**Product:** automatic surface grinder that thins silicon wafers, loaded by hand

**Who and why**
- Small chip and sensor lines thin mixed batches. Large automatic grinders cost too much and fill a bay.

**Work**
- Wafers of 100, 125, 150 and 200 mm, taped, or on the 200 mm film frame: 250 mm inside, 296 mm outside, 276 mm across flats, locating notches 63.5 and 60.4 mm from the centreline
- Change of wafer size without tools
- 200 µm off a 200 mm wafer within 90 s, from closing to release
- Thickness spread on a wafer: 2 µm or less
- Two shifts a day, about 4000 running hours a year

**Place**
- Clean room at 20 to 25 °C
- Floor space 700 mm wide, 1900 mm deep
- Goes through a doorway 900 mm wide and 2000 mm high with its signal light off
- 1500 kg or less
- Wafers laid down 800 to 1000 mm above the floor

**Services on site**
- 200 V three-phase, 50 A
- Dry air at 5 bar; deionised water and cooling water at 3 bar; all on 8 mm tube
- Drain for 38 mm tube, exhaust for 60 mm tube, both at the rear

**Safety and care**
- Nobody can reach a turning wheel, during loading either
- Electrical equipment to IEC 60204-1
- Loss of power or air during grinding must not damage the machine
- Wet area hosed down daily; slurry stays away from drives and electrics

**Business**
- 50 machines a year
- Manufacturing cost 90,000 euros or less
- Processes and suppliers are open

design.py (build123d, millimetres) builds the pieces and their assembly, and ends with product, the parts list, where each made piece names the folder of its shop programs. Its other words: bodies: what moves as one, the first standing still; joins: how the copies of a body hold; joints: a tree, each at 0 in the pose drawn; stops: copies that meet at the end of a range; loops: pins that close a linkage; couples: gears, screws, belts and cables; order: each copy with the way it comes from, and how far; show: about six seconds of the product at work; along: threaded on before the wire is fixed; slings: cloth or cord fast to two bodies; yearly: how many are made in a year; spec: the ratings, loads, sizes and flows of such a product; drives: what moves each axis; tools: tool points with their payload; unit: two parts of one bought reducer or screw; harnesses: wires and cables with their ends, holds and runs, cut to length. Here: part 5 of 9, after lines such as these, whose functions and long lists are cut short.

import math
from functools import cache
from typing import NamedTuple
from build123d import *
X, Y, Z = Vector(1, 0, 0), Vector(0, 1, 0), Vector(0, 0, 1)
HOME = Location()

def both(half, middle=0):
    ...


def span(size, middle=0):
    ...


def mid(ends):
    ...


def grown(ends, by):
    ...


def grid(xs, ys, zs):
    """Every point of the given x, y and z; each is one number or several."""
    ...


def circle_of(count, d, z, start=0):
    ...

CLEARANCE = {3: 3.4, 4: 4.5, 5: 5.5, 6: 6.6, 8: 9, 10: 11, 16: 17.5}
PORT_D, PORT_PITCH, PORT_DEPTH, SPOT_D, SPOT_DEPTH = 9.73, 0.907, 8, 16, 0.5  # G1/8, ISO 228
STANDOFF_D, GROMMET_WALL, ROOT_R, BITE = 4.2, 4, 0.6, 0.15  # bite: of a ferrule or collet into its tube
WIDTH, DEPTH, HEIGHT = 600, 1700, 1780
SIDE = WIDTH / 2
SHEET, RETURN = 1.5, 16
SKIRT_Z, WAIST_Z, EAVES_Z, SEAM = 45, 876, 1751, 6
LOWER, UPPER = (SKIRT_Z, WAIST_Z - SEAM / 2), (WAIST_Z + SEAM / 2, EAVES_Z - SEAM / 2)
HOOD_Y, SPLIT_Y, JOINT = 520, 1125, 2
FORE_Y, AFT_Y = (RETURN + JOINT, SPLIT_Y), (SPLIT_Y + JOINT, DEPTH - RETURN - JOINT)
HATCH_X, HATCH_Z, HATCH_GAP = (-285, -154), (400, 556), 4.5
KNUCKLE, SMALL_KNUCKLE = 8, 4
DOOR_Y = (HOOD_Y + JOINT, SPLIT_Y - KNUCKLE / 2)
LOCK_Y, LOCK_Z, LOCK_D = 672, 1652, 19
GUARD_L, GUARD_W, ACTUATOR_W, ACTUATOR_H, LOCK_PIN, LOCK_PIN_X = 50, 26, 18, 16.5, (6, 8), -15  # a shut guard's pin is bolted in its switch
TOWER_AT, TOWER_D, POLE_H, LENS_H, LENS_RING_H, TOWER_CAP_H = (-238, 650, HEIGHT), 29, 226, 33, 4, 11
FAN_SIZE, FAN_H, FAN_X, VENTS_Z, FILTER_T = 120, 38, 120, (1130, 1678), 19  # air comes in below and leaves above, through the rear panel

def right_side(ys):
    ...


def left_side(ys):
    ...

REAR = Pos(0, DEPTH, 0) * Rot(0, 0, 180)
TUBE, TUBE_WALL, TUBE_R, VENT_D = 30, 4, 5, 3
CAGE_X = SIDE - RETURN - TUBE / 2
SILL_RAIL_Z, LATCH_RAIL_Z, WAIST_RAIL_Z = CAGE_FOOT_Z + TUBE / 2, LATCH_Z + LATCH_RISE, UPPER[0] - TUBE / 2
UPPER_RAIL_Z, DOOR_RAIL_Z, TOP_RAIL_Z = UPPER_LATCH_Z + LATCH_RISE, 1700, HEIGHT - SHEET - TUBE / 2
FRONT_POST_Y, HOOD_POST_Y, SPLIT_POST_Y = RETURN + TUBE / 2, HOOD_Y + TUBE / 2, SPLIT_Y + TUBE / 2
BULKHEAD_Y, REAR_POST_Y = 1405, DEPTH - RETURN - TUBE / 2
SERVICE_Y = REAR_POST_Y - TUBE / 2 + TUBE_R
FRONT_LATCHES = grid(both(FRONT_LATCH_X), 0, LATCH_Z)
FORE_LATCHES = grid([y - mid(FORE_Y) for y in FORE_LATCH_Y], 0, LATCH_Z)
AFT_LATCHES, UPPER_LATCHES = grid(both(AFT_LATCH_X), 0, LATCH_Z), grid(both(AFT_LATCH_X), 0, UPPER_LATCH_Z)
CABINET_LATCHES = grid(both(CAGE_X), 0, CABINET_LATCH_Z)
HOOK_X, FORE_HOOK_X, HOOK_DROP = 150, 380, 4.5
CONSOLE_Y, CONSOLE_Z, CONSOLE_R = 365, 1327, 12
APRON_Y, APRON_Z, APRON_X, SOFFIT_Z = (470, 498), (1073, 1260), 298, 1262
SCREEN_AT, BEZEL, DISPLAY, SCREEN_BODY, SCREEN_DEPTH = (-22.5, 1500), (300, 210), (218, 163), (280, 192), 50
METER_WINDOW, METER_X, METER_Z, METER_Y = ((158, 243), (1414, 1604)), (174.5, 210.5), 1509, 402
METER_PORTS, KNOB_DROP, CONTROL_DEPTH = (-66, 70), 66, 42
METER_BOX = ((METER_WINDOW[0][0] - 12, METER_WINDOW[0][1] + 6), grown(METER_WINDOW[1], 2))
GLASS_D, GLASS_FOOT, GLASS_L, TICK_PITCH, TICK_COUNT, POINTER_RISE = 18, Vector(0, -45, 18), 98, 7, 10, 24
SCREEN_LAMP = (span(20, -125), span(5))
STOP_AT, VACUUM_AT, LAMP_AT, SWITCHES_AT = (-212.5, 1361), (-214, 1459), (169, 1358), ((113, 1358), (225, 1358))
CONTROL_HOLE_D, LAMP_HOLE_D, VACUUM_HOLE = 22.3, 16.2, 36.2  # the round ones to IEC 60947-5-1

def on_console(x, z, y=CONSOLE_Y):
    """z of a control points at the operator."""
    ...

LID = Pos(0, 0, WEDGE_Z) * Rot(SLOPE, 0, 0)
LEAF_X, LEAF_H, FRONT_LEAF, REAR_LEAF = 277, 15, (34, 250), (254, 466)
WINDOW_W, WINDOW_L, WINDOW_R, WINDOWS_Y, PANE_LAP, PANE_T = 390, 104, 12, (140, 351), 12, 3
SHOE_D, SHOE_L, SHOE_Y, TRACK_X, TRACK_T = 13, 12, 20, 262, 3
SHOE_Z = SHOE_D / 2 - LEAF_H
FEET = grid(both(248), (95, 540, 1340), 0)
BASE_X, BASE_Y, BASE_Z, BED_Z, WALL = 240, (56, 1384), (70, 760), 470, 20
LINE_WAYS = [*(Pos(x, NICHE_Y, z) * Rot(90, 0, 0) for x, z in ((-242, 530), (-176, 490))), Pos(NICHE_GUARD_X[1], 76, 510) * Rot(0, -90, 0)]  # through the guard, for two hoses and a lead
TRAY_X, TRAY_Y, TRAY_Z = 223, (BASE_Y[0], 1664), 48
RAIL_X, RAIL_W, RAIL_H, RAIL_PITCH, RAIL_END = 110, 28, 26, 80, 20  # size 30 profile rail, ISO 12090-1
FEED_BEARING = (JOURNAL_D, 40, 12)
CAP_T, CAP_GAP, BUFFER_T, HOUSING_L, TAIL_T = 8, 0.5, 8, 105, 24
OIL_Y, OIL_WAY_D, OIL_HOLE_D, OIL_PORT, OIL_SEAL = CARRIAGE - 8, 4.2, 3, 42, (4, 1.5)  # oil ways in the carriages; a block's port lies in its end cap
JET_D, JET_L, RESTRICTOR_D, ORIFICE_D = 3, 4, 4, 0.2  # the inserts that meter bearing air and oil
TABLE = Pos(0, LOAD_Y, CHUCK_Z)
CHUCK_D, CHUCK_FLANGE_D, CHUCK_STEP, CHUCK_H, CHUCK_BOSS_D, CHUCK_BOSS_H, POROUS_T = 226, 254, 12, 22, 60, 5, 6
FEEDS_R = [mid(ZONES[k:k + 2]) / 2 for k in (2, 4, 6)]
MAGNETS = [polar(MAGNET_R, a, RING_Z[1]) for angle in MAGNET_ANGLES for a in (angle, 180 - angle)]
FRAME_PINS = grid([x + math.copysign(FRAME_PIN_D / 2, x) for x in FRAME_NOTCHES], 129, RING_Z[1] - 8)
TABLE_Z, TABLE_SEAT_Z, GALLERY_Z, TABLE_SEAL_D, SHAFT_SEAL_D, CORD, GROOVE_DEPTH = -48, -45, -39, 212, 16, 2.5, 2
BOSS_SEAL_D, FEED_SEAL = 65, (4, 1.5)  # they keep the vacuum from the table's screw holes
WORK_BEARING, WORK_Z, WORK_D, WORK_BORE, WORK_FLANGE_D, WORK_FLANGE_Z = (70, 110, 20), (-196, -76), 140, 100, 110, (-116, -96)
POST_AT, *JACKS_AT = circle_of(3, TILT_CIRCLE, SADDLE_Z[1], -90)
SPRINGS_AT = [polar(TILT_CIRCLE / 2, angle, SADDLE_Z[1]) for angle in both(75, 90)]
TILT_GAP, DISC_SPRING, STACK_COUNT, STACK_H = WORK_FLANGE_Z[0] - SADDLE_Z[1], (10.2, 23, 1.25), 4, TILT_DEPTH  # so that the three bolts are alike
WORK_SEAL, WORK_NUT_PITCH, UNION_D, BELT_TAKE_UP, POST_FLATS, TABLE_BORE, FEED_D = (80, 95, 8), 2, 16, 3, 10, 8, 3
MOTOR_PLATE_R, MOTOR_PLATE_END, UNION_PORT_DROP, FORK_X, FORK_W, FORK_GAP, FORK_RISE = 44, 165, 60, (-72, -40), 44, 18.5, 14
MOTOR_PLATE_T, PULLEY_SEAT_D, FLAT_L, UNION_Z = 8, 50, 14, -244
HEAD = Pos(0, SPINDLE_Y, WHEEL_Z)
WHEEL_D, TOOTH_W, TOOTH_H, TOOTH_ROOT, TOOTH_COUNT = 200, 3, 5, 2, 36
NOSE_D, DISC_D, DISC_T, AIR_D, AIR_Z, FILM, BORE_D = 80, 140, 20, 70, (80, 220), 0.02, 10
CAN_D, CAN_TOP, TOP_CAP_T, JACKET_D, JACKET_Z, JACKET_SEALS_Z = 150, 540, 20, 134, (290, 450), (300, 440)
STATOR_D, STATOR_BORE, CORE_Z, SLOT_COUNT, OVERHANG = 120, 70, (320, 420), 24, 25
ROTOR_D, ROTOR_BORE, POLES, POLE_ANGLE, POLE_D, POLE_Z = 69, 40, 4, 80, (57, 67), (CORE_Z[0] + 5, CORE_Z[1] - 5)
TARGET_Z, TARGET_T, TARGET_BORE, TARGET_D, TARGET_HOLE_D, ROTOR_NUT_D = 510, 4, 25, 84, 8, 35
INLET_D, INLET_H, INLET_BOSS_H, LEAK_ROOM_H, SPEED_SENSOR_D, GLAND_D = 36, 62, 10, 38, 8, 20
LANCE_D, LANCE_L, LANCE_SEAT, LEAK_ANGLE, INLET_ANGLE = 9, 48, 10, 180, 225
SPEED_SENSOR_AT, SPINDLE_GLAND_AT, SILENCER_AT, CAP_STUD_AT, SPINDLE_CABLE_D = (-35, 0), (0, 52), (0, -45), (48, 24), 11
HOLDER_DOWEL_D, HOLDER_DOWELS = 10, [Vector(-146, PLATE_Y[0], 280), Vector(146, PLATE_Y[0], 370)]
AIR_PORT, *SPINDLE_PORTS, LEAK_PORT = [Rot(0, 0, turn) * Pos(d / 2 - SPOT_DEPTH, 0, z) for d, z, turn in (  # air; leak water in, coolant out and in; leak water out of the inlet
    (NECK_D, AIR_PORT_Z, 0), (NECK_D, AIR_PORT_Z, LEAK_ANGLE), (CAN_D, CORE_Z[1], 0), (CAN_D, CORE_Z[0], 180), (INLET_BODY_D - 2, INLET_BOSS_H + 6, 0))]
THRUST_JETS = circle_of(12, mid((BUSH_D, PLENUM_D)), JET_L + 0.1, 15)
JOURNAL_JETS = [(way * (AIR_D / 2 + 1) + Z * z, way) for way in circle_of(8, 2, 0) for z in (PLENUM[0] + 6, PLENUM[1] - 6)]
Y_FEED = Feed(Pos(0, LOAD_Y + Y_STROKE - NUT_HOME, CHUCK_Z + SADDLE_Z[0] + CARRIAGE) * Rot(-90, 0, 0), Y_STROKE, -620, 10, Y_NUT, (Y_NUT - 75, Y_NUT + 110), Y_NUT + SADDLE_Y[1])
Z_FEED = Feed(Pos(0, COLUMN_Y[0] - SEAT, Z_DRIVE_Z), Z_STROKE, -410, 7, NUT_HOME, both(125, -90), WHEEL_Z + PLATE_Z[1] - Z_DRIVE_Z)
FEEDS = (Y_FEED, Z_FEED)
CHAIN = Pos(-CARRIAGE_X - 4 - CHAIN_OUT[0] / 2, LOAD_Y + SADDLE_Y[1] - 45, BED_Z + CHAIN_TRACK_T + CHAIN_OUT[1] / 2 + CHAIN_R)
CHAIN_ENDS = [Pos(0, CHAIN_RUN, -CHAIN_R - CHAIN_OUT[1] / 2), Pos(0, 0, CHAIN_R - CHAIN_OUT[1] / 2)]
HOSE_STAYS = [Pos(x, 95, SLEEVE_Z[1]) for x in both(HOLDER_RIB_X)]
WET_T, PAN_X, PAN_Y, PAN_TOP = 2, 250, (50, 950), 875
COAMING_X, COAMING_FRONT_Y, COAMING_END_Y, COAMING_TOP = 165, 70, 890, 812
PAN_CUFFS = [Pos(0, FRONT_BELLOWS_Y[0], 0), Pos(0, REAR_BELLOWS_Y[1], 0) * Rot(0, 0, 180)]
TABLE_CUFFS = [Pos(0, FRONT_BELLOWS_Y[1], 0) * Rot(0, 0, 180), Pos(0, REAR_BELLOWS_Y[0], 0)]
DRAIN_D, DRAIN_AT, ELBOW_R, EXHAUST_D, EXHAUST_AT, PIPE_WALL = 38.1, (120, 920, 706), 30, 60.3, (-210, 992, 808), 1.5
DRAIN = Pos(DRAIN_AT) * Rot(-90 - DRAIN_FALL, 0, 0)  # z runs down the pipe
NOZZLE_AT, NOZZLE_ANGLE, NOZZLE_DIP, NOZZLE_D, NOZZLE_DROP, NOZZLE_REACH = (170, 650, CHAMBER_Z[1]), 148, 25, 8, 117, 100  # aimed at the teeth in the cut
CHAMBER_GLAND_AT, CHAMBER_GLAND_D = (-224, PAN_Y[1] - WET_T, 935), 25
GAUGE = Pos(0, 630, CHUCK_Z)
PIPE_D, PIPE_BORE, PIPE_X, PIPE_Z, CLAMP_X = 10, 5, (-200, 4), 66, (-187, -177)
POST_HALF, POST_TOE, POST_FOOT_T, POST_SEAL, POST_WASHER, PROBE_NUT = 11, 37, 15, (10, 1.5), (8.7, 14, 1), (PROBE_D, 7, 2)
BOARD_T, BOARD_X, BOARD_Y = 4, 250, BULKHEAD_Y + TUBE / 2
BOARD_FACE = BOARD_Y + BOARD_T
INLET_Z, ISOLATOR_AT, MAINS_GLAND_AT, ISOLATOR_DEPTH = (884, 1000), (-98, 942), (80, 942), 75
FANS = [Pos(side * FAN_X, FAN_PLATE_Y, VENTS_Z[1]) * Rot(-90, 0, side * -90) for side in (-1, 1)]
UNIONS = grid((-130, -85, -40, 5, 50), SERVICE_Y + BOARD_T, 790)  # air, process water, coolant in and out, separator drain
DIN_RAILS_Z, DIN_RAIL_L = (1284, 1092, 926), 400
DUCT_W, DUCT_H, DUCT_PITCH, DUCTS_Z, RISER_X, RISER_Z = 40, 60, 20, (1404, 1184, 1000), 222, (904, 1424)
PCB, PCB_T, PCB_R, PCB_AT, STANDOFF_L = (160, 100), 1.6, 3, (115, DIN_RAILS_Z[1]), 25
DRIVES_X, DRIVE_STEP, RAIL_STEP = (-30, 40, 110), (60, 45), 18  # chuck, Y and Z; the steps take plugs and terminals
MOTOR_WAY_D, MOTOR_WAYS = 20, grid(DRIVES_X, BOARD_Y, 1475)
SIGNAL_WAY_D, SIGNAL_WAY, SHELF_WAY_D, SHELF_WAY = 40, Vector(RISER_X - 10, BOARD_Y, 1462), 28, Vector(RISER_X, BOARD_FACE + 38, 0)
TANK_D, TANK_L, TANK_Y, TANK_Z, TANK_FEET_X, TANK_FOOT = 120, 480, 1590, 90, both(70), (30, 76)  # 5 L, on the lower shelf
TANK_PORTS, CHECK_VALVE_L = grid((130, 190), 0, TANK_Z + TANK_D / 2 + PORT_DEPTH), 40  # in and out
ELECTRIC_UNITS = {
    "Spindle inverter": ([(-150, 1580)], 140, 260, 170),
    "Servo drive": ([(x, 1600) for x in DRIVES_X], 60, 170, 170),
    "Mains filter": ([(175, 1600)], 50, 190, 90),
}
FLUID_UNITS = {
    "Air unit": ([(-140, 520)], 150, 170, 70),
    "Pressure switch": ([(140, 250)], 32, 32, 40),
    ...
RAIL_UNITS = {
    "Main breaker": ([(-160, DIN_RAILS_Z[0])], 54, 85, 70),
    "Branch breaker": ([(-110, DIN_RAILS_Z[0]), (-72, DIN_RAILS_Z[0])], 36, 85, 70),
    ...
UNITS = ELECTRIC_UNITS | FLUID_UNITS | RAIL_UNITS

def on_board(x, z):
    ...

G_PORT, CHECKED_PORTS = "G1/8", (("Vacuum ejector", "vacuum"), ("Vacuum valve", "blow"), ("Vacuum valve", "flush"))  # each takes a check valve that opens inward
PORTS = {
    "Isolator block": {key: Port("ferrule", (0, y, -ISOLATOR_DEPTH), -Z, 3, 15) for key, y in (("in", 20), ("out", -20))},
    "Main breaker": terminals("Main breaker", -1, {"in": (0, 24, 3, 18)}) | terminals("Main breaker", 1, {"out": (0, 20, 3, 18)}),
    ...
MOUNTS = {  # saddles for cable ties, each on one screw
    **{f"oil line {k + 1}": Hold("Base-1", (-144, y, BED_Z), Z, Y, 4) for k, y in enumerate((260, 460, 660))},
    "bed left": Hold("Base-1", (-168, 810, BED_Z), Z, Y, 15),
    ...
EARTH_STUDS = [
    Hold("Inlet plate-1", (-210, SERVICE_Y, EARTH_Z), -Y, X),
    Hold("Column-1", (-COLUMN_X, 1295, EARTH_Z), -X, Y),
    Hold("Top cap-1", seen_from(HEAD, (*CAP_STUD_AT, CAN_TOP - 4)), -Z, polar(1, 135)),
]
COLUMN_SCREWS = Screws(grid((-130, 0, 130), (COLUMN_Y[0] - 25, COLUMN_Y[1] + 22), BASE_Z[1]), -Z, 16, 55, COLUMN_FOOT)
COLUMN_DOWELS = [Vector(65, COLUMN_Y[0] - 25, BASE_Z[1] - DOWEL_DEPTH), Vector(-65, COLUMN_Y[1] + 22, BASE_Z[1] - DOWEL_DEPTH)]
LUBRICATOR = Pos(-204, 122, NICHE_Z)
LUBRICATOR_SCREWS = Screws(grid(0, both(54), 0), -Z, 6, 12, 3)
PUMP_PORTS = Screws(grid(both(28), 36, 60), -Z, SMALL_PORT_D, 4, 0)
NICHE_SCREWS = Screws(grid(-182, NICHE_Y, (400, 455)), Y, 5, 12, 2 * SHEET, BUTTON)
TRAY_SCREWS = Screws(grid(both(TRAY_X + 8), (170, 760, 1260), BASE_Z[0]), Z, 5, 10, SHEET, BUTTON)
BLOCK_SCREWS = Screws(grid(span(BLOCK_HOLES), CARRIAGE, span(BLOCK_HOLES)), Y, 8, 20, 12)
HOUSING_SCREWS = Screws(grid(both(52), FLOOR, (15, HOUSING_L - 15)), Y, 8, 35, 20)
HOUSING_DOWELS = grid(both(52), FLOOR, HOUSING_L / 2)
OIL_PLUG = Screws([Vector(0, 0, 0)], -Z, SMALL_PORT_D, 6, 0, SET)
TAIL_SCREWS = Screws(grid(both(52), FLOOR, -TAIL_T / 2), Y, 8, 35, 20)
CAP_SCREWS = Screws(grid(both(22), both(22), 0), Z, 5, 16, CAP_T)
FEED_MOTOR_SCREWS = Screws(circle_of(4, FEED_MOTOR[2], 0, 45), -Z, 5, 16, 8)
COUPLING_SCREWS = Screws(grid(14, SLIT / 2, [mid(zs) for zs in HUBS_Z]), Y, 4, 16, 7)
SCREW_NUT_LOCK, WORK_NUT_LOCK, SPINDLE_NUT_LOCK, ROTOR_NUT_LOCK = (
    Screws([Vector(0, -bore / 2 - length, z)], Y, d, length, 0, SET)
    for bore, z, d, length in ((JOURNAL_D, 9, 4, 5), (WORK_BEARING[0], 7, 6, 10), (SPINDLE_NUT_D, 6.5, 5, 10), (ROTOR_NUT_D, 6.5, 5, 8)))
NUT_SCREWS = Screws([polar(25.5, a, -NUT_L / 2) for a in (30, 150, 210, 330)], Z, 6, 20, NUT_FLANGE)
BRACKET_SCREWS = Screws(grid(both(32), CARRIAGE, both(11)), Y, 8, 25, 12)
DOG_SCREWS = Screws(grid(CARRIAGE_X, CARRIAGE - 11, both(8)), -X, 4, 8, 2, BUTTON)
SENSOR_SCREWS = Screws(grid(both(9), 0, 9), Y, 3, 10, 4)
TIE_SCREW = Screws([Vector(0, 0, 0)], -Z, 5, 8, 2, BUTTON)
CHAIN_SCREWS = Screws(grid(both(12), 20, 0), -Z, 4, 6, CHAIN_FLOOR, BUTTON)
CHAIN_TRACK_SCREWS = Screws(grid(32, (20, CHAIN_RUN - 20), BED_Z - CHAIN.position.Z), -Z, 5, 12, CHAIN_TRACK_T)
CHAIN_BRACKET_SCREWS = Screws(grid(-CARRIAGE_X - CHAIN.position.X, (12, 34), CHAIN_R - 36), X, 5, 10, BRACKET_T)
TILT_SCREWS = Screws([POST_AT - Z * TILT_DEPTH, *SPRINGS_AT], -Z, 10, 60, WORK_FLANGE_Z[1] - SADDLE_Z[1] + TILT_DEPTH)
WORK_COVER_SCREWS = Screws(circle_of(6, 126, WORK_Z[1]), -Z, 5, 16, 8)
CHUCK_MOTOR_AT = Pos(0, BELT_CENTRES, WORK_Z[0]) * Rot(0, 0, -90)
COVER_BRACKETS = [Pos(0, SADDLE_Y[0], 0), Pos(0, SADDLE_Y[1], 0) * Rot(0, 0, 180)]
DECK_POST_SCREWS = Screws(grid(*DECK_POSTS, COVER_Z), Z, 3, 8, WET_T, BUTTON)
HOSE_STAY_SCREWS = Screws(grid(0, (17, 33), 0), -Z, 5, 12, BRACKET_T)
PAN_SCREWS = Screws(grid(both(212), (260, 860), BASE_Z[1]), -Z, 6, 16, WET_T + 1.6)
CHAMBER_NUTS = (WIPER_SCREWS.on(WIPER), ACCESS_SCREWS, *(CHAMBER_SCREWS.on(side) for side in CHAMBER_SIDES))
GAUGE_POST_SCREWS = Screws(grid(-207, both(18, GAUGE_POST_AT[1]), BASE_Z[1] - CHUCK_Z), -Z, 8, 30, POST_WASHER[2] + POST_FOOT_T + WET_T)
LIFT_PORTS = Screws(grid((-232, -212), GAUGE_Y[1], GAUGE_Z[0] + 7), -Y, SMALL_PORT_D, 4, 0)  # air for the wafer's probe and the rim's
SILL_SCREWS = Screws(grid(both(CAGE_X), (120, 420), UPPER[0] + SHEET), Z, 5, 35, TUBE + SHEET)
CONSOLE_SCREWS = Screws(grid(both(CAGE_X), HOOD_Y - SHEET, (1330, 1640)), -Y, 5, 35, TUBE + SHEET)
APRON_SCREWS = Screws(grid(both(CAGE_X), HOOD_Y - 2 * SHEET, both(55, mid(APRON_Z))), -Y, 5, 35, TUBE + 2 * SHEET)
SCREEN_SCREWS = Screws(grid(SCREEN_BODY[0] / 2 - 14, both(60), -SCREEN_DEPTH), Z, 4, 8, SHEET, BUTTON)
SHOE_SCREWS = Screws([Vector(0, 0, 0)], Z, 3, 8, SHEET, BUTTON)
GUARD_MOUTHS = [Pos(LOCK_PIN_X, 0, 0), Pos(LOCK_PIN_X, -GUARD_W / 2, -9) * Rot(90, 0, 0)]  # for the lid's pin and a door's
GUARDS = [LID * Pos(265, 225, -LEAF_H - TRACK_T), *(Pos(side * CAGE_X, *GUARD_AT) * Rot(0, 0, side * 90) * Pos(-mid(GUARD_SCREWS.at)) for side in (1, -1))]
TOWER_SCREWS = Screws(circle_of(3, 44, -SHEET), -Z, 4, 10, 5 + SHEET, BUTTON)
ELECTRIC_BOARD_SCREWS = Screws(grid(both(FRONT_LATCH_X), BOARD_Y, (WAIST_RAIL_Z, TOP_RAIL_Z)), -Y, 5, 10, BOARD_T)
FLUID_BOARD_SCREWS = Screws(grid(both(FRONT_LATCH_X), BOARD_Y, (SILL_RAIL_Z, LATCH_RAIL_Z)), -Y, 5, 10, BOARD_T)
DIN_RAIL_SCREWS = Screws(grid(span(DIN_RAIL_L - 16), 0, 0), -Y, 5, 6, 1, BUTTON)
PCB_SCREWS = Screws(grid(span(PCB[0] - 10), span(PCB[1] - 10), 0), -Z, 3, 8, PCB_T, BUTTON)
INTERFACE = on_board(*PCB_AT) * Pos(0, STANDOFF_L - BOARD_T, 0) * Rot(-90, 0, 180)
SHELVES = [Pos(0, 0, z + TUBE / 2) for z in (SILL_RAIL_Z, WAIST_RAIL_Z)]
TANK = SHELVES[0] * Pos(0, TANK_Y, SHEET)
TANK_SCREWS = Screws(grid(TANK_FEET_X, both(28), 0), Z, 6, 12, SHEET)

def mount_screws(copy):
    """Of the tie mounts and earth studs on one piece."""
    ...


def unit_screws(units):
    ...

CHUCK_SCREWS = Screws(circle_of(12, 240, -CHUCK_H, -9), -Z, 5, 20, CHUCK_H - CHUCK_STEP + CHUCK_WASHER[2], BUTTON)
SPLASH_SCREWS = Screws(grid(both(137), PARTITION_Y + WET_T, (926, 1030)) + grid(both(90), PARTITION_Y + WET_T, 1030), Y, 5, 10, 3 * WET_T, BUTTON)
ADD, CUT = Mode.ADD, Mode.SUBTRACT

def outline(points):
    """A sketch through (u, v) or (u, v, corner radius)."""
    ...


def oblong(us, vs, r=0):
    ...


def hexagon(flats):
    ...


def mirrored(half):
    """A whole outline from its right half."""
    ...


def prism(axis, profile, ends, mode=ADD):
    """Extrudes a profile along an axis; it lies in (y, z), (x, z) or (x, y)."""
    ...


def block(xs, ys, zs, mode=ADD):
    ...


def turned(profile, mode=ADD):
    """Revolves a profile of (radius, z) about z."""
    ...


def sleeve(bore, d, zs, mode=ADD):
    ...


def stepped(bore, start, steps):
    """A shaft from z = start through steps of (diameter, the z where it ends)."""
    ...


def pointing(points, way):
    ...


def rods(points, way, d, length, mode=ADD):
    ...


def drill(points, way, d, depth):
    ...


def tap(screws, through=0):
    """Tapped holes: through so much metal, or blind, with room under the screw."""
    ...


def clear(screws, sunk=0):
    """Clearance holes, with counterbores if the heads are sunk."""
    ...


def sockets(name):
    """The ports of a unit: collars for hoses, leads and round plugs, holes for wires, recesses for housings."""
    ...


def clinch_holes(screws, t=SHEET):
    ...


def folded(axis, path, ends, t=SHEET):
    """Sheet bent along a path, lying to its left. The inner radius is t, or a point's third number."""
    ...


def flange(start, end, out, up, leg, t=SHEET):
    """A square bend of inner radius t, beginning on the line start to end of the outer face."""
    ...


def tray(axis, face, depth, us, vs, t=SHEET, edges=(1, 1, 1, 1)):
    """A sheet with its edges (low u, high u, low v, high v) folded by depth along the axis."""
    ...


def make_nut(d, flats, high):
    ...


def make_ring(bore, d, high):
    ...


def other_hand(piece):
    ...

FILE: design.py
def make_shoe_lug():
    with BuildPart() as lug:
        prism("x", oblong((-4.5, 60), span(9), 4), span(SHEET))
        drill([(-SHEET / 2, 0, 0)], X, CLEARANCE[3], SHEET)
    return lug.part


def make_shoe():
    with BuildPart() as shoe:
        sleeve(SHOE_SCREWS.d, SHOE_D, (0, SHOE_L))
        chamfer(shoe.edges().filter_by(GeomType.CIRCLE).group_by(SortBy.RADIUS)[-1], 0.5)
    return shoe.part


# Console


def make_console():
    face = (CONSOLE_Y, CONSOLE_Y + SHEET)
    path = [(HOOD_Y, HEIGHT), (CONSOLE_Y, HEIGHT, CONSOLE_R - SHEET), (CONSOLE_Y, CONSOLE_Z), (APRON_Y[0], SOFFIT_Z), (APRON_Y[1] + 1, SOFFIT_Z)]
    with BuildPart() as console:
        folded("x", path, both(SIDE - SHEET))
        prism("y", oblong(span(SCREEN_BODY[0] + 1, SCREEN_AT[0]), span(SCREEN_BODY[1] + 1, SCREEN_AT[1])), face, CUT)
        prism("y", oblong(span(VACUUM_HOLE, VACUUM_AT[0]), span(VACUUM_HOLE, VACUUM_AT[1])), face, CUT)
        prism("y", oblong(*METER_WINDOW, 2), face, CUT)
        drill([(x, CONSOLE_Y, z) for x, z in (STOP_AT, *SWITCHES_AT)], Y, CONTROL_HOLE_D, SHEET)
        drill([(LAMP_AT[0], CONSOLE_Y, LAMP_AT[1])], Y, LAMP_HOLE_D, SHEET)
    return console.part


def make_right_console_side():
    rear, leg, foot = HOOD_Y - 2 * SHEET, APRON_Y[1] + 1, APRON_Z[0] - SEAM
    edge = [(rear, HEIGHT), (CONSOLE_Y, HEIGHT, CONSOLE_R), (CONSOLE_Y, CONSOLE_Z, 2 * SHEET), (APRON_Y[0], SOFFIT_Z, 2 * SHEET), (leg, SOFFIT_Z), (leg, foot), (rear, foot)]
    with BuildPart() as side:
        prism("x", edge, (SIDE - SHEET, SIDE))
        flange(Vector(SIDE, rear, foot), Vector(SIDE, rear, HEIGHT - 2 * SHEET), Y, -X, RETURN + TUBE)
        clinch_holes(CONSOLE_SCREWS)
        clear(APRON_SCREWS)
    return side.part


def make_left_console_side():
    return other_hand(make_right_console_side())


def make_apron():
    with BuildPart() as apron:
        tray("y", APRON_Y[0], APRON_Y[1] - APRON_Y[0], both(APRON_X), APRON_Z)
    return apron.part


def make_apron_bracket():
    back, front = HOOD_Y - SHEET, APRON_Y[0] + 2 * SHEET
    with BuildPart() as bracket:
        folded("z", [(CAGE_X + 12, back), (CAGE_X - 19, back), (CAGE_X - 19, front), (CAGE_X - 44, front)], span(140))
        clinch_holes(APRON_SCREWS.on(Pos(0, 0, -mid(APRON_Z))))
    return bracket.part


def make_meter_bracket():
    xs, (low, high) = METER_BOX
    face, floor, foot = CONSOLE_Y + SHEET, METER_Y, 18
    with BuildPart() as bracket:
        folded("x", [(face, high + foot), (face, high), (floor, high), (floor, low), (face, low), (face, low - foot)], xs)
        drill(grid(METER_X, floor, [METER_Z + z for z in METER_PORTS]), Y, UNION_D + 0.5, SHEET)
    return bracket.part


def make_meter_cheek():
    """Closes one side of the flowmeters' recess."""
    (low, high), face, back = grown(METER_BOX[1], SHEET), CONSOLE_Y + SHEET, METER_Y + SHEET
    with BuildPart() as cheek:
        prism("x", [(face, low), (back, low, 2 * SHEET), (back, high, 2 * SHEET), (face, high)], span(SHEET))
    return cheek.part


def make_flowmeter():
    with BuildPart() as meter:
        block(span(24), both(82), (0, 5))
        for ys in ((-82, -50), (58, 82)):
            prism("y", oblong(span(24), (0, 30), 2), ys)
        for ys in ((-50, -40), (44, 58)):  # gland nuts
            prism("y", [(u, GLASS_FOOT.Z + v) for u, v in hexagon(20)], ys)
        drill([GLASS_FOOT], Y, GLASS_D, GLASS_L)
        rods(grid(0, METER_PORTS, 0), -Z, 16, 20)
        drill(grid(0, METER_PORTS, -20), Z, 8, 16)
        drill([(0, -KNOB_DROP, 30)], -Z, 8.1, 14)
    return meter.part


def make_flow_tube():
    """A tick for each half litre a minute, and a longer one for each whole."""
    with BuildPart() as tube:
        rods([GLASS_FOOT], Y, GLASS_D, GLASS_L)
        drill([GLASS_FOOT], Y, GLASS_D - 8, GLASS_L)
        for k in range(TICK_COUNT):
            with Locations(GLASS_FOOT + (0, (k + 2) * TICK_PITCH, GLASS_D / 2)):
                Box(GLASS_D, 0.6, 2.4 if k % 2 else 1, mode=CUT)
    return tube.part


def make_flow_pointer():
    """A tight plastic collar, pushed along the glass to mark the set flow."""
    return make_ring(GLASS_D - 0.04, GLASS_D + 7, 16)


def make_flow_knob():
    with BuildPart() as knob:
        turned([(0, 16), (4, 16), (4, 34), (10.5, 34), (10.5, 48, 1.5), (4, 48), (4, 47), (0, 47)])
        drill(circle_of(12, 22, 34), Z, 2.5, 14)
    return knob.part


def make_screen():
    with BuildPart() as screen:
        prism("z", oblong(span(BEZEL[0]), span(BEZEL[1]), 5), (0, 8))
        fillet(screen.edges().group_by(Axis.Z)[-1], 2)
        block(span(SCREEN_BODY[0]), span(SCREEN_BODY[1]), (-SCREEN_DEPTH, 0))
        block(span(DISPLAY[0]), span(DISPLAY[1]), (4, 8), CUT)
        block(*SCREEN_LAMP, (6, 8), CUT)
        for turn in (0, 180):
            tap(SCREEN_SCREWS.on(Rot(0, 0, turn)), through=8)
        sockets("Touch screen")
    return screen.part


def make_screen_glass():
    with BuildPart() as glass:
        block(span(DISPLAY[0]), span(DISPLAY[1]), (4, 6))
    return glass.part


def make_screen_window():
    """The power light shines through it."""
    with BuildPart() as window:
        block(*SCREEN_LAMP, (6, 8))
    return window.part


def make_screen_clamp():
    edge, back = SCREEN_BODY[0] / 2, -SCREEN_DEPTH - SHEET
    with BuildPart() as clamp:
        folded("y", [(edge - 24, back), (edge + 5, back), (edge + 5, -2 * SHEET), (edge + 20, -2 * SHEET)], span(150))
        clear(SCREEN_SCREWS)
    return clamp.part


def control_body(name, neck, bezel, bore):
    """A control for a round panel hole: bezel profile in front, threaded neck and contact block behind."""
    back = -CONTROL_DEPTH
    with BuildPart() as body:
        turned([(0, back), (neck / 2 - 1, back), (neck / 2 - 1, -16), (neck / 2, -16), (neck / 2, 0), *bezel, (bore / 2, bezel[-1][1]), (bore / 2, -8), (0, -8)])
        sockets(name)
    return body.part


def make_stop_body():
    return control_body("Stop switch", 22, [(35, 0), (35, 1.5), (18, 1.5), (15, 14)], 16.1)


def make_stop_button():
    with BuildPart() as button:
        turned([(0, -4), (8, -4), (8, 18), (20, 18, 1), (20, 30, 4), (8, 32), (0, 32)])
    return button.part


def make_switch_body():
    return control_body("Key switch", 22, [(15, 0), (14, 12, 1.5)], 17.1)


def make_switch_key():
    with BuildPart() as key:
        sleeve(0, 17, (-8, 13))
        prism("x", oblong(span(16), (10, 26), 4), span(2.5))
    return key.part


def make_lamp_body():
    return control_body("Lamp", 16, [(9.5, 0), (9, 7, 1)], 13)


def make_lamp_lens():
    with BuildPart() as lens:
        turned([(0, -8), (6.5, -8), (6.5, 10, 2.5), (0, 10)])
    return lens.part


def make_vacuum_adapter():
    with BuildPart() as adapter:
        prism("z", oblong(span(42), span(42), 2), (0, 7))
        block(span(36), span(36), (-14, 0))
        block(span(28), span(28), (-14, 7), CUT)
        block(span(30), span(30), (4, 7), CUT)
    return adapter.part


def make_vacuum_display():
    with BuildPart() as display:
        for side, zs in ((30, (-28, -14)), (28, (-14, 4)), (30, (4, 8))):
            block(span(side), span(side), zs)
        block(span(20), (-1, 10), (7.5, 8), CUT)
        rods(grid((-8, 0, 8), -8, 8), Z, 4.5, 1)
        sockets("Vacuum display")
    return display.part


# Rear compartments


def make_electric_plate():
    with BuildPart() as plate:
        prism("y", oblong(both(BOARD_X), (WAIST_RAIL_Z - 12, TOP_RAIL_Z + 12), 3), (BOARD_Y, BOARD_FACE))
        clear(ELECTRIC_BOARD_SCREWS)
        drill(PCB_SCREWS.on(INTERFACE).at, -Y, STANDOFF_D, STANDOFF_L)
        drill(MOTOR_WAYS, Y, MOTOR_WAY_D + GROMMET_WALL, BOARD_T)
        drill([SIGNAL_WAY], Y, SIGNAL_WAY_D + GROMMET_WALL, BOARD_T)
        for screws in (unit_screws(ELECTRIC_UNITS), *(DIN_RAIL_SCREWS.on(on_board(0, z)) for z in DIN_RAILS_Z), *mount_screws("Electric plate-1")):
            tap(screws, through=BOARD_T)
    return plate.part


def make_utility_plate():
    with BuildPart() as plate:
        prism("y", oblong(both(BOARD_X), (SILL_RAIL_Z - 12, LATCH_RAIL_Z + 12), 3), (BOARD_Y, BOARD_FACE))
        clear(FLUID_BOARD_SCREWS)
        for screws in (unit_screws(FLUID_UNITS), *mount_screws("Utility plate-1")):
            tap(screws, through=BOARD_T)
    return plate.part


def make_din_rail():
    """Top-hat rail 35 x 7.5, IEC 60715."""
    half = [(0, 13.5), (6.5, 13.5), (6.5, 17.5), (7.5, 17.5), (7.5, 12.5), (1, 12.5)]
    with BuildPart() as rail:
        prism("x", half + [(y, -z) for y, z in reversed(half)], span(DIN_RAIL_L))
        clear(DIN_RAIL_SCREWS)
    return rail.part


def make_duct(length, gates):
    """Lies along x, with its lid on. At each gate, where lines cross a wall, the fingers are broken out."""
    fingers = range(-length // 2, length // 2 + 1, DUCT_PITCH)
    broken = {(x, DUCT_H / 2, side * DUCT_W / 2) for at, side in gates for x in fingers if abs(x - at) < 0.8 * DUCT_PITCH}
    with BuildPart() as duct:
        prism("x", oblong((0, DUCT_H), span(DUCT_W), 2), span(length))
        block(span(length), (1.5, DUCT_H - 1.5), span(DUCT_W - 3), CUT)
        with Locations((0, DUCT_H / 2, 0)), GridLocations(DUCT_PITCH, 0, length // DUCT_PITCH, 1):
            Box(8, DUCT_H - 14, DUCT_W, mode=CUT)
        with Locations(*sorted(broken)):
            Box(DUCT_PITCH + 2, DUCT_H - 14, 6, mode=CUT)
    return duct.part


def make_interface_board():
    with BuildPart() as board:
        prism("z", oblong(span(PCB[0]), span(PCB[1]), PCB_R), (0, PCB_T))
        drill(PCB_SCREWS.at, Z, 3.2, PCB_T)
    return board.part


def make_leak_sensor():
    with BuildPart() as sensor:
        turned([(0, 0), (15, 0), (15, 12, 2), (0, 12)])
        sockets("Leak sensor")
    return sensor.part


def make_rail_unit(name, poles=1, toggle=False):
    """A device of so many poles side by side that clips over the rail, with a step of terminals above and below."""
    _, wide, high, deep = RAIL_UNITS[name]
    half = [(7.5, 17.6), (6.4, 17.6), (6.4, 16.8), (4, 16.8), (4, high / 2), (0.7 * deep, high / 2), (0.7 * deep, high / 2 - RAIL_STEP), (deep, high / 2 - RAIL_STEP)]
    with BuildPart() as unit:
        prism("x", half + [(y, -z) for y, z in reversed(half)], span(wide))
        if poles > 1:
            with Locations(Y * deep), GridLocations(wide / poles, 0, poles - 1, 1):
                Box(0.6, 0.6 * deep + 2, high, mode=CUT)
        if toggle:
            prism("x", [(deep - 1, -4), (deep + 12, 6, 1.5), (deep + 10, 11, 1.5), (deep - 1, 8)], span(wide - 6))
        sockets(name)
    return unit.part


def back_plate(name):
    """The plate by which a unit is screwed on, above and below; gives the unit's sizes."""
    _, wide, high, deep = UNITS[name]
    prism("y", oblong(span(wide), span(high + 28), 3), (0, 2))
    drill(grid(0, 0, both(high / 2 + 7)), Y, CLEARANCE[5], 2)
    return wide, high, deep


def make_plain_unit(name):
    with BuildPart() as unit:
        wide, high, deep = back_plate(name)
        prism("y", oblong(span(wide), span(high), 3), (2, deep))
        block(span(0.6 * wide), (deep - 1, deep), (0.1 * high, 0.35 * high), CUT)
        sockets(name)
    return unit.part


def make_drive_unit(name):
    """Air rises between the fins at its back; keypad above, terminals below."""
    with BuildPart() as unit:
        wide, high, deep = back_plate(name)
        prism("y", oblong(span(wide), span(high), 3), (2, deep))
        with Locations((0, 32, 0)), GridLocations(10, 0, wide // 10 - 1, 1):
            Box(7, 50, high, mode=CUT)
        block(span(0.6 * wide), (deep - 1, deep), (0.1 * high, 0.35 * high), CUT)
        block(span(wide), (deep - DRIVE_STEP[0], deep), (-high / 2, DRIVE_STEP[1] - high / 2), CUT)
        sockets(name)
    return unit.part


def make_valve_bank(name, count):
    """A valve stands over each of the outlets that follow the inlet."""
    stations = [port.at[0] for port in PORTS[name].values()]
    with BuildPart() as bank:
        wide, high, deep = back_plate(name)
        block(span(wide), (2, deep), (-high / 2, 0))
        for x in stations[1:count + 1]:
            prism("z", oblong(span(0.8 * (stations[1] - stations[0]), x), (8, deep - 4), 3), (0, high / 2))
        sockets(name)
    return bank.part


def make_line_valve(name):
    """A valve block with one coil on it."""
    with BuildPart() as valve:
        wide, high, deep = back_plate(name)
        block(span(wide), (2, deep), (-high / 2, 0))
        prism("z", oblong(span(30), (deep - 34, deep - 4), 5), (0, high / 2))
        sockets(name)
    return valve.part


def make_bowl_unit(name, count):
    with BuildPart() as unit:
        wide, high, deep = back_plate(name)
        block(span(wide), (2, deep), (high / 2 - 45, high / 2))
        rods(grid([(k + 0.5) * wide / count - wide / 2 for k in range(count)], deep / 2 + 1, -high / 2), Z, wide / count - 8, high - 45)
        sockets(name)
    return unit.part


def make_air_unit():
    """Filter, mist separator, and the regulator with its knob and pressure gauge."""
    _, wide, high, deep = UNITS["Air unit"]
    dial = Vector(wide / 3, deep / 2, 0)
    with BuildPart() as unit:
        add(make_bowl_unit("Air unit", 3))
        rods([dial + Z * high / 2], Z, 32, 28)
        rods([dial], Y, 40, deep / 2 + 8)
        drill([dial + Y * (deep / 2 + 8)], -Y, 35, 2)
    return unit.part


def make_air_reservoir():
    """Behind its check valve it keeps the spindle afloat until the inverter has braked it, should the air fail."""
    with BuildPart() as tank:
        with BuildSketch(Plane.XY.offset(TANK_Z)):
            add(outline(mirrored([(TANK_L / 2, 0), (TANK_L / 2, TANK_D / 2, TANK_D / 4)])))
        revolve(axis=Axis(Z * TANK_Z, X))
        for x in TANK_FEET_X:
            block(span(TANK_FOOT[0], x), span(TANK_FOOT[1]), (0, TANK_Z))
        rods(TANK_PORTS, -Z, SPOT_D + 2, 2 * PORT_DEPTH)
        drill(TANK_PORTS, -Z, PORT_D, PORT_DEPTH)
        tap(TANK_SCREWS, through=14)
    return tank.part


def make_check_valve():
    with BuildPart() as valve:
        stepped(6, -6, [(PORT_D, 0), (14, CHECK_VALVE_L - 3), (11, CHECK_VALVE_L)])
        add(make_nut(6, 17, 20))
        drill([Z * CHECK_VALVE_L], -Z, 8, 17)
    return valve.part


def make_isolator_block():
    """The contacts; clipped on the neck, behind the plate."""
    with BuildPart() as contacts:
        prism("z", oblong(span(54), span(70), 3), (-ISOLATOR_DEPTH, -30))
        sleeve(0, 20, (-60, -30), CUT)
        sockets("Isolator block")
    return contacts.part


def make_isolator():
    with BuildPart() as body:
        prism("z", oblong(span(64), span(64), 4), (0, 10))
        stepped(0, -60, [(20, -16), (22, 0)])
        sleeve(0, 12.1, (-8, 10), CUT)
    return body.part


def make_isolator_handle():
    with BuildPart() as handle:
        stepped(0, -8, [(12, 10), (46, 16)])
        prism("z", oblong(span(12), span(54), 4), (16, 34))
    return handle.part


# Places


def on_feeds(z=0):
    return [feed.at(z) for feed in FEEDS]


def spread(module, points):
    return [module * Pos(p) for p in points]


def both_ways(name):
    """A lock nut has two set screws, opposed for balance."""
    return [place * Rot(0, 0, turn) for place in PLACES[name] for turn in (0, 180)]


def on_service_plate(x, z):
    return Pos(x, SERVICE_Y + BOARD_T, z) * Rot(-90, 0, 0)


def on_doors(y, z, depth=0):
    """On the right and the left door; z points outward, y up."""
    return [Location(Plane((side * (SIDE - depth), y, z), x_dir=Y * side, z_dir=X * side)) for side in (1, -1)]


FLIP, ALONG_X, ALONG_Y = Rot(180, 0, 0), Rot(0, 90, 0), Rot(-90, 0, 0)
AT_NUTS, AT_TAILS = [feed.at(feed.nut) for feed in FEEDS], [feed.at(feed.tail) for feed in FEEDS]
LOW_HOOKS, HIGH_HOOKS = (grid(both(HOOK_X), 0, z + TUBE / 2) for z in (SILL_RAIL_Z, DOOR_RAIL_Z))
FORE_HOOKS = grid(both(FORE_HOOK_X), 0, SILL_RAIL_Z + TUBE / 2)
PANELS = {  # place, latches, hooks
    "Front panel-1": (HOME, FRONT_LATCHES, LOW_HOOKS),
    "Right side panel-1": (right_side(FORE_Y), FORE_LATCHES, FORE_HOOKS),
    "Left side panel-1": (left_side(FORE_Y), [Vector(-p.X, 0, p.Z) for p in FORE_LATCHES], FORE_HOOKS),
    "Lower aft panel-1": (right_side(AFT_Y), AFT_LATCHES, LOW_HOOKS),
    "Lower aft panel-2": (left_side(AFT_Y), AFT_LATCHES, LOW_HOOKS),
    "Lower rear panel-1": (REAR, FRONT_LATCHES, LOW_HOOKS),
    "Upper aft panel-1": (right_side(AFT_Y), UPPER_LATCHES, HIGH_HOOKS),
    "Upper aft panel-2": (left_side(AFT_Y), UPPER_LATCHES, HIGH_HOOKS),
    "Upper rear panel-1": (REAR, CABINET_LATCHES, []),
}
HINGE_X = SIDE - SHEET - KNUCKLE / 2
DOOR_HINGES = [Pos(HINGE_X, DOOR_Y[1], mid(UPPER) - 30), Pos(-HINGE_X, DOOR_Y[1], mid(UPPER) - 30) * Rot(0, 180, 0)]
HATCH_HINGE = Pos(HATCH_X[0] + HATCH_GAP / 2, SHEET - 1, mid(HATCH_Z))
METERS = [on_console(x, METER_Z, METER_Y) for x in METER_X]
SWITCHES = [on_console(*at) for at in SWITCHES_AT]
SCREEN = on_console(*SCREEN_AT)
SELECTOR = TABLE * Pos(0, 0, GALLERY_Z) * ALONG_X
SPINDLE_TOP = HEAD * Pos(0, 0, CAN_TOP + TOP_CAP_T)
WATER_INLET = SPINDLE_TOP * Rot(0, 0, INLET_ANGLE)
AIR_BUSHES = [HEAD * Pos(0, 0, AIR_Z[0]), HEAD * Pos(0, 0, AIR_Z[1]) * FLIP]
BEHIND_SHEET, BEHIND_BOARD = Pos(0, 0, -SHEET) * FLIP, Pos(0, 0, -BOARD_T) * FLIP
TOWER_TIERS = [Pos(TOWER_AT) * Pos(0, 0, POLE_H + k * (LENS_H + LENS_RING_H)) for k in range(3)]

PLACES = {
    "Foot": spread(HOME, FEET),
    "Foot nut": spread(Pos(0, 0, BASE_Z[0] - 18), FEET),
    "Column dowel": spread(HOME, COLUMN_DOWELS),
    "Y rail": spread(Y_FEED.place, grid(both(RAIL_X), 0, 0)),
    "Z rail": spread(Z_FEED.place, grid(both(RAIL_X), 0, 0)),
    "Y block": Y_FEED.block_places(),
    "Z block": Z_FEED.block_places(),
    "Drive housing": on_feeds(),
    "Bearing cap": on_feeds(),
    "Coupling": on_feeds(),
    "Screw lock nut": on_feeds(2 * FEED_BEARING[2]),
    "Thrust bearing inner": [feed.at(z) for feed in FEEDS for z in (0, FEED_BEARING[2])],
    "Thrust bearing outer": [feed.at(z) for feed in FEEDS for z in (0, FEED_BEARING[2])],
    "Tail bearing inner": [feed.at(feed.tail - 16) for feed in FEEDS],
    "Tail bearing outer": [feed.at(feed.tail - 16) for feed in FEEDS],
    "Tail support": AT_TAILS,
    "Circlip": AT_TAILS,
    "Buffer": [feed.at(z) for feed in FEEDS for z in (-CAP_T - BUFFER_T, feed.tail)],
    "Nut bracket": AT_NUTS,
    "Dog": AT_NUTS,
    "Position sensor": Y_FEED.sensors + Z_FEED.sensors,
    "Housing dowel": [feed.place * place for feed in FEEDS for place in pointing([p + Y * 12 for p in HOUSING_DOWELS], -Y)],
    "Oil seal": [feed.place * place for feed in FEEDS for place in pointing([p + Y * 0.3 * OIL_SEAL[1] for p in feed.oil_points()], -Y)],
    "Oil restrictor": [feed.place * place for feed in FEEDS for place in pointing(feed.oil_points(), Y)],
    "Oil fitting": [feed.oil_mouths()[0] for feed in FEEDS],
    "Pump fitting": spread(LUBRICATOR, PUMP_PORTS.at),
    "Chain end": [CHAIN * place for place in CHAIN_ENDS],
    "Hose stay": [HEAD * place for place in HOSE_STAYS],
    "Tie mount": [hold.place for hold in MOUNTS.values()],
    "Earth stud": [stud.place for stud in EARTH_STUDS],
    "Tilt jack": spread(TABLE, JACKS_AT),
    "Spring stack": spread(TABLE * Pos(0, 0, TILT_SCREWS.grip - STACK_H), SPRINGS_AT),
    "Work bearing inner": spread(TABLE, grid(0, 0, (WORK_Z[1] - WORK_BEARING[2], WORK_Z[0]))),
    "Work bearing outer": spread(TABLE, grid(0, 0, (WORK_Z[1] - WORK_BEARING[2], WORK_Z[0]))),
    "Work lock nut": [TABLE * Pos(0, 0, WORK_Z[0]) * FLIP],
    "Feed seal": spread(TABLE, grid(FEEDS_R, 0, -CHUCK_H - 0.3 * FEED_SEAL[1])),
    "Chuck washer": spread(TABLE * Pos(0, 0, CHUCK_H - CHUCK_STEP), CHUCK_SCREWS.at),
    "Magnet": spread(TABLE, MAGNETS),
    "Frame pin": spread(TABLE, FRAME_PINS),
    "Cover bracket": [TABLE * place for place in COVER_BRACKETS],
    "Deck post": spread(TABLE, DECK_POST_SCREWS.at),
    "Holder dowel": [HEAD * place for place in pointing([p + Y * 18 for p in HOLDER_DOWELS], -Y)],
    "Air bush": AIR_BUSHES,
    "Spindle lock nut": [HEAD * Pos(0, 0, AIR_Z[1] + DISC_T)],
    "Rotor lock nut": [HEAD * Pos(0, 0, CORE_Z[1])],
    "Thrust jet": [bush * Pos(p - Z * JET_L) for bush in AIR_BUSHES for p in THRUST_JETS],
    "Journal jet": [bush * pointing([p], way)[0] for bush in AIR_BUSHES for p, way in JOURNAL_JETS],
    "Wheel tooth": [HEAD * Rot(0, 0, k * 360 / TOOTH_COUNT) for k in range(TOOTH_COUNT)],
    "Rotor magnet": [HEAD * Rot(0, 0, k * 360 / POLES) for k in range(POLES)],
    "Jacket seal": spread(HEAD, grid(0, 0, JACKET_SEALS_Z)),
    "Spindle elbow": [HEAD * place for place in SPINDLE_PORTS],
    "Post seal": spread(GAUGE * Pos(0, 0, WET_T + 0.3 * POST_SEAL[1]), GAUGE_POST_SCREWS.at),
    "Post washer": spread(GAUGE * Pos(0, 0, WET_T + POST_FOOT_T), GAUGE_POST_SCREWS.at),
    "Gauge throttle": [GAUGE * Pos(p) * ALONG_Y for p in LIFT_PORTS.at],
    "Coaming": spread(HOME, grid(both(COAMING_X + WET_T / 2), 0, 0)),
    "Cuff strip": PAN_CUFFS + TABLE_CUFFS,
    "Drain clip": [place * Pos(0, 0, ELBOW_R + 12) * Rot(0, 0, 180) for place in (Pos(DRAIN_AT), DRAIN)],
    "Exhaust clip": [Pos(EXHAUST_AT) * ALONG_Y * Pos(0, 0, z) * Rot(0, 0, -90) for z in both(17)],
    "Pan washer": spread(Pos(0, 0, WET_T), PAN_SCREWS.at),
    "Chamber nut": [place for screws in CHAMBER_NUTS for place in pointing(screws.at, screws.way)],
    "Splash nut": pointing(SPLASH_SCREWS.at, Y),
    "Front post": spread(HOME, grid(both(CAGE_X), FRONT_POST_Y, 0)),

    "Rear post": spread(HOME, grid(both(CAGE_X), REAR_POST_Y, 0)),
    "Hood post": spread(HOME, grid(both(CAGE_X), HOOD_POST_Y, 0)),
    "Door post": spread(HOME, grid(both(CAGE_X), SPLIT_POST_Y, 0)),
    "Long strut": spread(HOME, grid(both(CAGE_X), (HOOD_POST_Y, SPLIT_POST_Y), 0)),
    "Short strut": spread(HOME, grid(both(CAGE_X), (HOOD_POST_Y, SPLIT_POST_Y), 0)),
    "Sill rail": spread(HOME, grid(both(CAGE_X), 0, SILL_RAIL_Z)),
    "Latch rail": spread(HOME, grid(both(CAGE_X), 0, LATCH_RAIL_Z)),
    "Waist rail": spread(HOME, grid(both(CAGE_X), 0, WAIST_RAIL_Z)),
    "Top rail": spread(HOME, grid(both(CAGE_X), 0, TOP_RAIL_Z)),
    "Upper rail": spread(HOME, grid(both(CAGE_X), 0, (UPPER_RAIL_Z, DOOR_RAIL_Z))),
    "Door rail": spread(HOME, grid(both(CAGE_X), 0, DOOR_RAIL_Z)),
    "Cross rail": spread(HOME, grid(0, FRONT_POST_Y, (SILL_RAIL_Z, LATCH_RAIL_Z, WAIST_RAIL_Z))
                         + grid(0, (REAR_POST_Y, BULKHEAD_Y), (SILL_RAIL_Z, LATCH_RAIL_Z, WAIST_RAIL_Z, TOP_RAIL_Z)) + grid(0, HOOD_POST_Y, TOP_RAIL_Z)),
    "Shelf grommet": [shelf * Pos(SHELF_WAY + Z * SHEET) * FLIP for shelf in SHELVES],
    "Niche grommet": LINE_WAYS,
    "Service union": [on_service_plate(p.X, p.Z) for p in UNIONS],
    "Service union nut": [on_service_plate(p.X, p.Z) * BEHIND_BOARD for p in UNIONS],
    "DIN rail": [on_board(0, z) for z in DIN_RAILS_Z],
    "Motor grommet": pointing(MOTOR_WAYS, Y),
    "Riser duct": [on_board(x, mid(RISER_Z)) * ALONG_X for x in both(RISER_X)],
    "Standoff": spread(INTERFACE * Pos(0, 0, -STANDOFF_L), PCB_SCREWS.at),
    **{name: [on_board(*at) for at in unit[0]] for name, unit in UNITS.items()},
    "Lower aft panel": [right_side(AFT_Y), left_side(AFT_Y)],
    "Upper aft panel": [right_side(AFT_Y), left_side(AFT_Y)],
    "Latch cup": [at for place, latches, _ in PANELS.values() for at in spread(place, latches)],
    "Panel hook": [at for place, _, hooks in PANELS.values() for at in spread(place, hooks)],
    "Door hinge fixed": DOOR_HINGES,
    "Door hinge moving": DOOR_HINGES,
    "Lock body": on_doors(LOCK_Y, LOCK_Z),
    "Lock barrel": on_doors(LOCK_Y, LOCK_Z),
    "Lock cam": on_doors(LOCK_Y, LOCK_Z),
    "Lock nut": [place * BEHIND_SHEET for place in on_doors(LOCK_Y, LOCK_Z)],
    "Guard switch": GUARDS,
    "Guard actuator": [guard * GUARD_MOUTHS[k] * Pos(0, 0, ACTUATOR_H) for guard, k in zip(GUARDS, (0, 1, 1))],
    "Fan": FANS,
    "Vent filter": spread(REAR, grid(0, SHEET, VENTS_Z)),
    "Inlet collar": [Pos(0, 0, mid(INLET_Z)) * Rot(0, turn, 0) for turn in (0, 180)],
    "Tower ring": [tier * Pos(0, 0, LENS_H) for tier in TOWER_TIERS[:2]],
    "Tower nut": pointing(TOWER_SCREWS.on(Pos(TOWER_AT)).at, -Z),
    "Clinch nut": [place for screws in (SILL_SCREWS, CONSOLE_SCREWS, APRON_SCREWS) for place in pointing(screws.at, screws.way)],
    "Apron bracket": [Pos(0, 0, mid(APRON_Z)) * Rot(0, turn, 0) for turn in (180, 0)],
    "Pane": spread(LID, grid(0, WINDOWS_Y, -SHEET)),
    "Shoe lug": spread(LID, grid(both(LEAF_X + SHEET / 2), SHOE_Y, SHOE_Z)),
    "Shoe": [LID * Pos(side * (LEAF_X + SHEET), SHOE_Y, SHOE_Z) * Rot(0, side * 90, 0) for side in (-1, 1)],
    "Flowmeter": METERS,
    "Flow tube": METERS,
    "Flow pointer": [meter * Pos(GLASS_FOOT + Y * POINTER_RISE) * ALONG_Y for meter in METERS],
    "Meter cheek": spread(HOME, grid(grown(METER_BOX[0], SHEET / 2), 0, 0)),
    "Flow knob": [meter * Pos(0, -KNOB_DROP, 0) for meter in METERS],
    "Flowmeter nut": [meter * Pos(0, y, 0) * BEHIND_SHEET for meter in METERS for y in METER_PORTS],
    "Screen clamp": [SCREEN, SCREEN * Rot(0, 0, 180)],
    "Key switch": SWITCHES,
    "Switch key": [SWITCHES[0] * Rot(0, 0, 45), SWITCHES[1]],
    "Control nut": [place * BEHIND_SHEET for place in (on_console(*STOP_AT), *SWITCHES)],
    # single pieces on which lines end
    "Lubricator": [LUBRICATOR],
    "Y motor case": [Y_FEED.at(HOUSING_L)],
    "Z motor case": [Z_FEED.at(HOUSING_L) * Rot(0, 0, 180)],
    "Chuck motor case": [TABLE * CHUCK_MOTOR_AT],
    "Vacuum fitting": [TABLE * Pos(-48, 0, UNION_Z - UNION_PORT_DROP) * Rot(0, -90, 0)],
    "Winding": [HEAD],
    "Speed sensor": [HEAD * Pos(*SPEED_SENSOR_AT, TARGET_Z + TARGET_T + 1)],
    "Water fitting": [SPINDLE_TOP * Pos(0, 0, INLET_H)],
    "Spindle gland": [SPINDLE_TOP * Pos(*SPINDLE_GLAND_AT)],
    "Leak fitting": [WATER_INLET * LEAK_PORT * ALONG_X],
    "Air elbow": [HEAD * AIR_PORT],
    "Nozzle union": [Pos(NOZZLE_AT)],
    "Gauge boot": [GAUGE],
    "Pipe elbow": [GAUGE * Pos(PIPE_X[0] - 31, 0, PIPE_Z)],
    "Interface board": [INTERFACE],
    "Mains gland": [on_service_plate(*MAINS_GLAND_AT)],
    "Check valve": [TANK * Pos(TANK_PORTS[0]), *(on_board(*UNITS[name][0][0]) * Pos(PORTS[name][key].at) * ALONG_Y for name, key in CHECKED_PORTS)],
    "Reservoir fitting": [TANK * Pos(TANK_PORTS[1])],
    "Leak sensor": [Pos(150, SHELF_WAY.Y, TRAY_Z + SHEET)],
    "Tower pole": [Pos(TOWER_AT)],
    "Touch screen": [SCREEN],
    "Stop switch": [on_console(*STOP_AT)],
    "Lamp": [on_console(*LAMP_AT)],
    "Vacuum display": [on_console(*VACUUM_AT)],
    "Chamber gland": pointing([CHAMBER_GLAND_AT], Y),
    "Isolator block": [on_service_plate(*ISOLATOR_AT)],
}

FASTENERS = {  # pattern, and the frames that it stands in
    "Column screw": (COLUMN_SCREWS, [HOME]),
    "Lubricator screw": (LUBRICATOR_SCREWS, [LUBRICATOR]),
    "Niche screw": (NICHE_SCREWS, [HOME]),
    "Tray screw": (TRAY_SCREWS, [HOME]),
    "Y rail screw": (Y_FEED.rail_screws(), [Y_FEED.place]),
    "Z rail screw": (Z_FEED.rail_screws(), [Z_FEED.place]),
    "Block screw": (BLOCK_SCREWS, PLACES["Y block"] + PLACES["Z block"]),
    "Housing screw": (HOUSING_SCREWS, on_feeds()),
    "Tail screw": (TAIL_SCREWS, AT_TAILS),
    "Bearing cap screw": (CAP_SCREWS, on_feeds()),
    "Feed motor screw": (FEED_MOTOR_SCREWS, on_feeds(HOUSING_L)),
    "Coupling screw": (COUPLING_SCREWS, on_feeds()),
    "Screw nut set screw": (SCREW_NUT_LOCK, both_ways("Screw lock nut")),
    "Flange screw": (NUT_SCREWS, AT_NUTS),
    "Bracket screw": (BRACKET_SCREWS, AT_NUTS),
    "Dog screw": (DOG_SCREWS, AT_NUTS),
    "Sensor screw": (SENSOR_SCREWS, PLACES["Position sensor"]),
    "Oil plug": (OIL_PLUG, [mouth for feed in FEEDS for mouth in feed.oil_mouths()[1:]]),
    "Chain screw": (CHAIN_SCREWS, PLACES["Chain end"]),
    "Chain track screw": (CHAIN_TRACK_SCREWS, [CHAIN]),
    "Chain bracket screw": (CHAIN_BRACKET_SCREWS, [CHAIN]),
    "Hose stay screw": (HOSE_STAY_SCREWS, PLACES["Hose stay"]),
    "Tie mount screw": (TIE_SCREW, PLACES["Tie mount"]),
    "Tilt bolt": (TILT_SCREWS, [TABLE]),
    "Work cover screw": (WORK_COVER_SCREWS, [TABLE]),
    "Work nut set screw": (WORK_NUT_LOCK, both_ways("Work lock nut")),
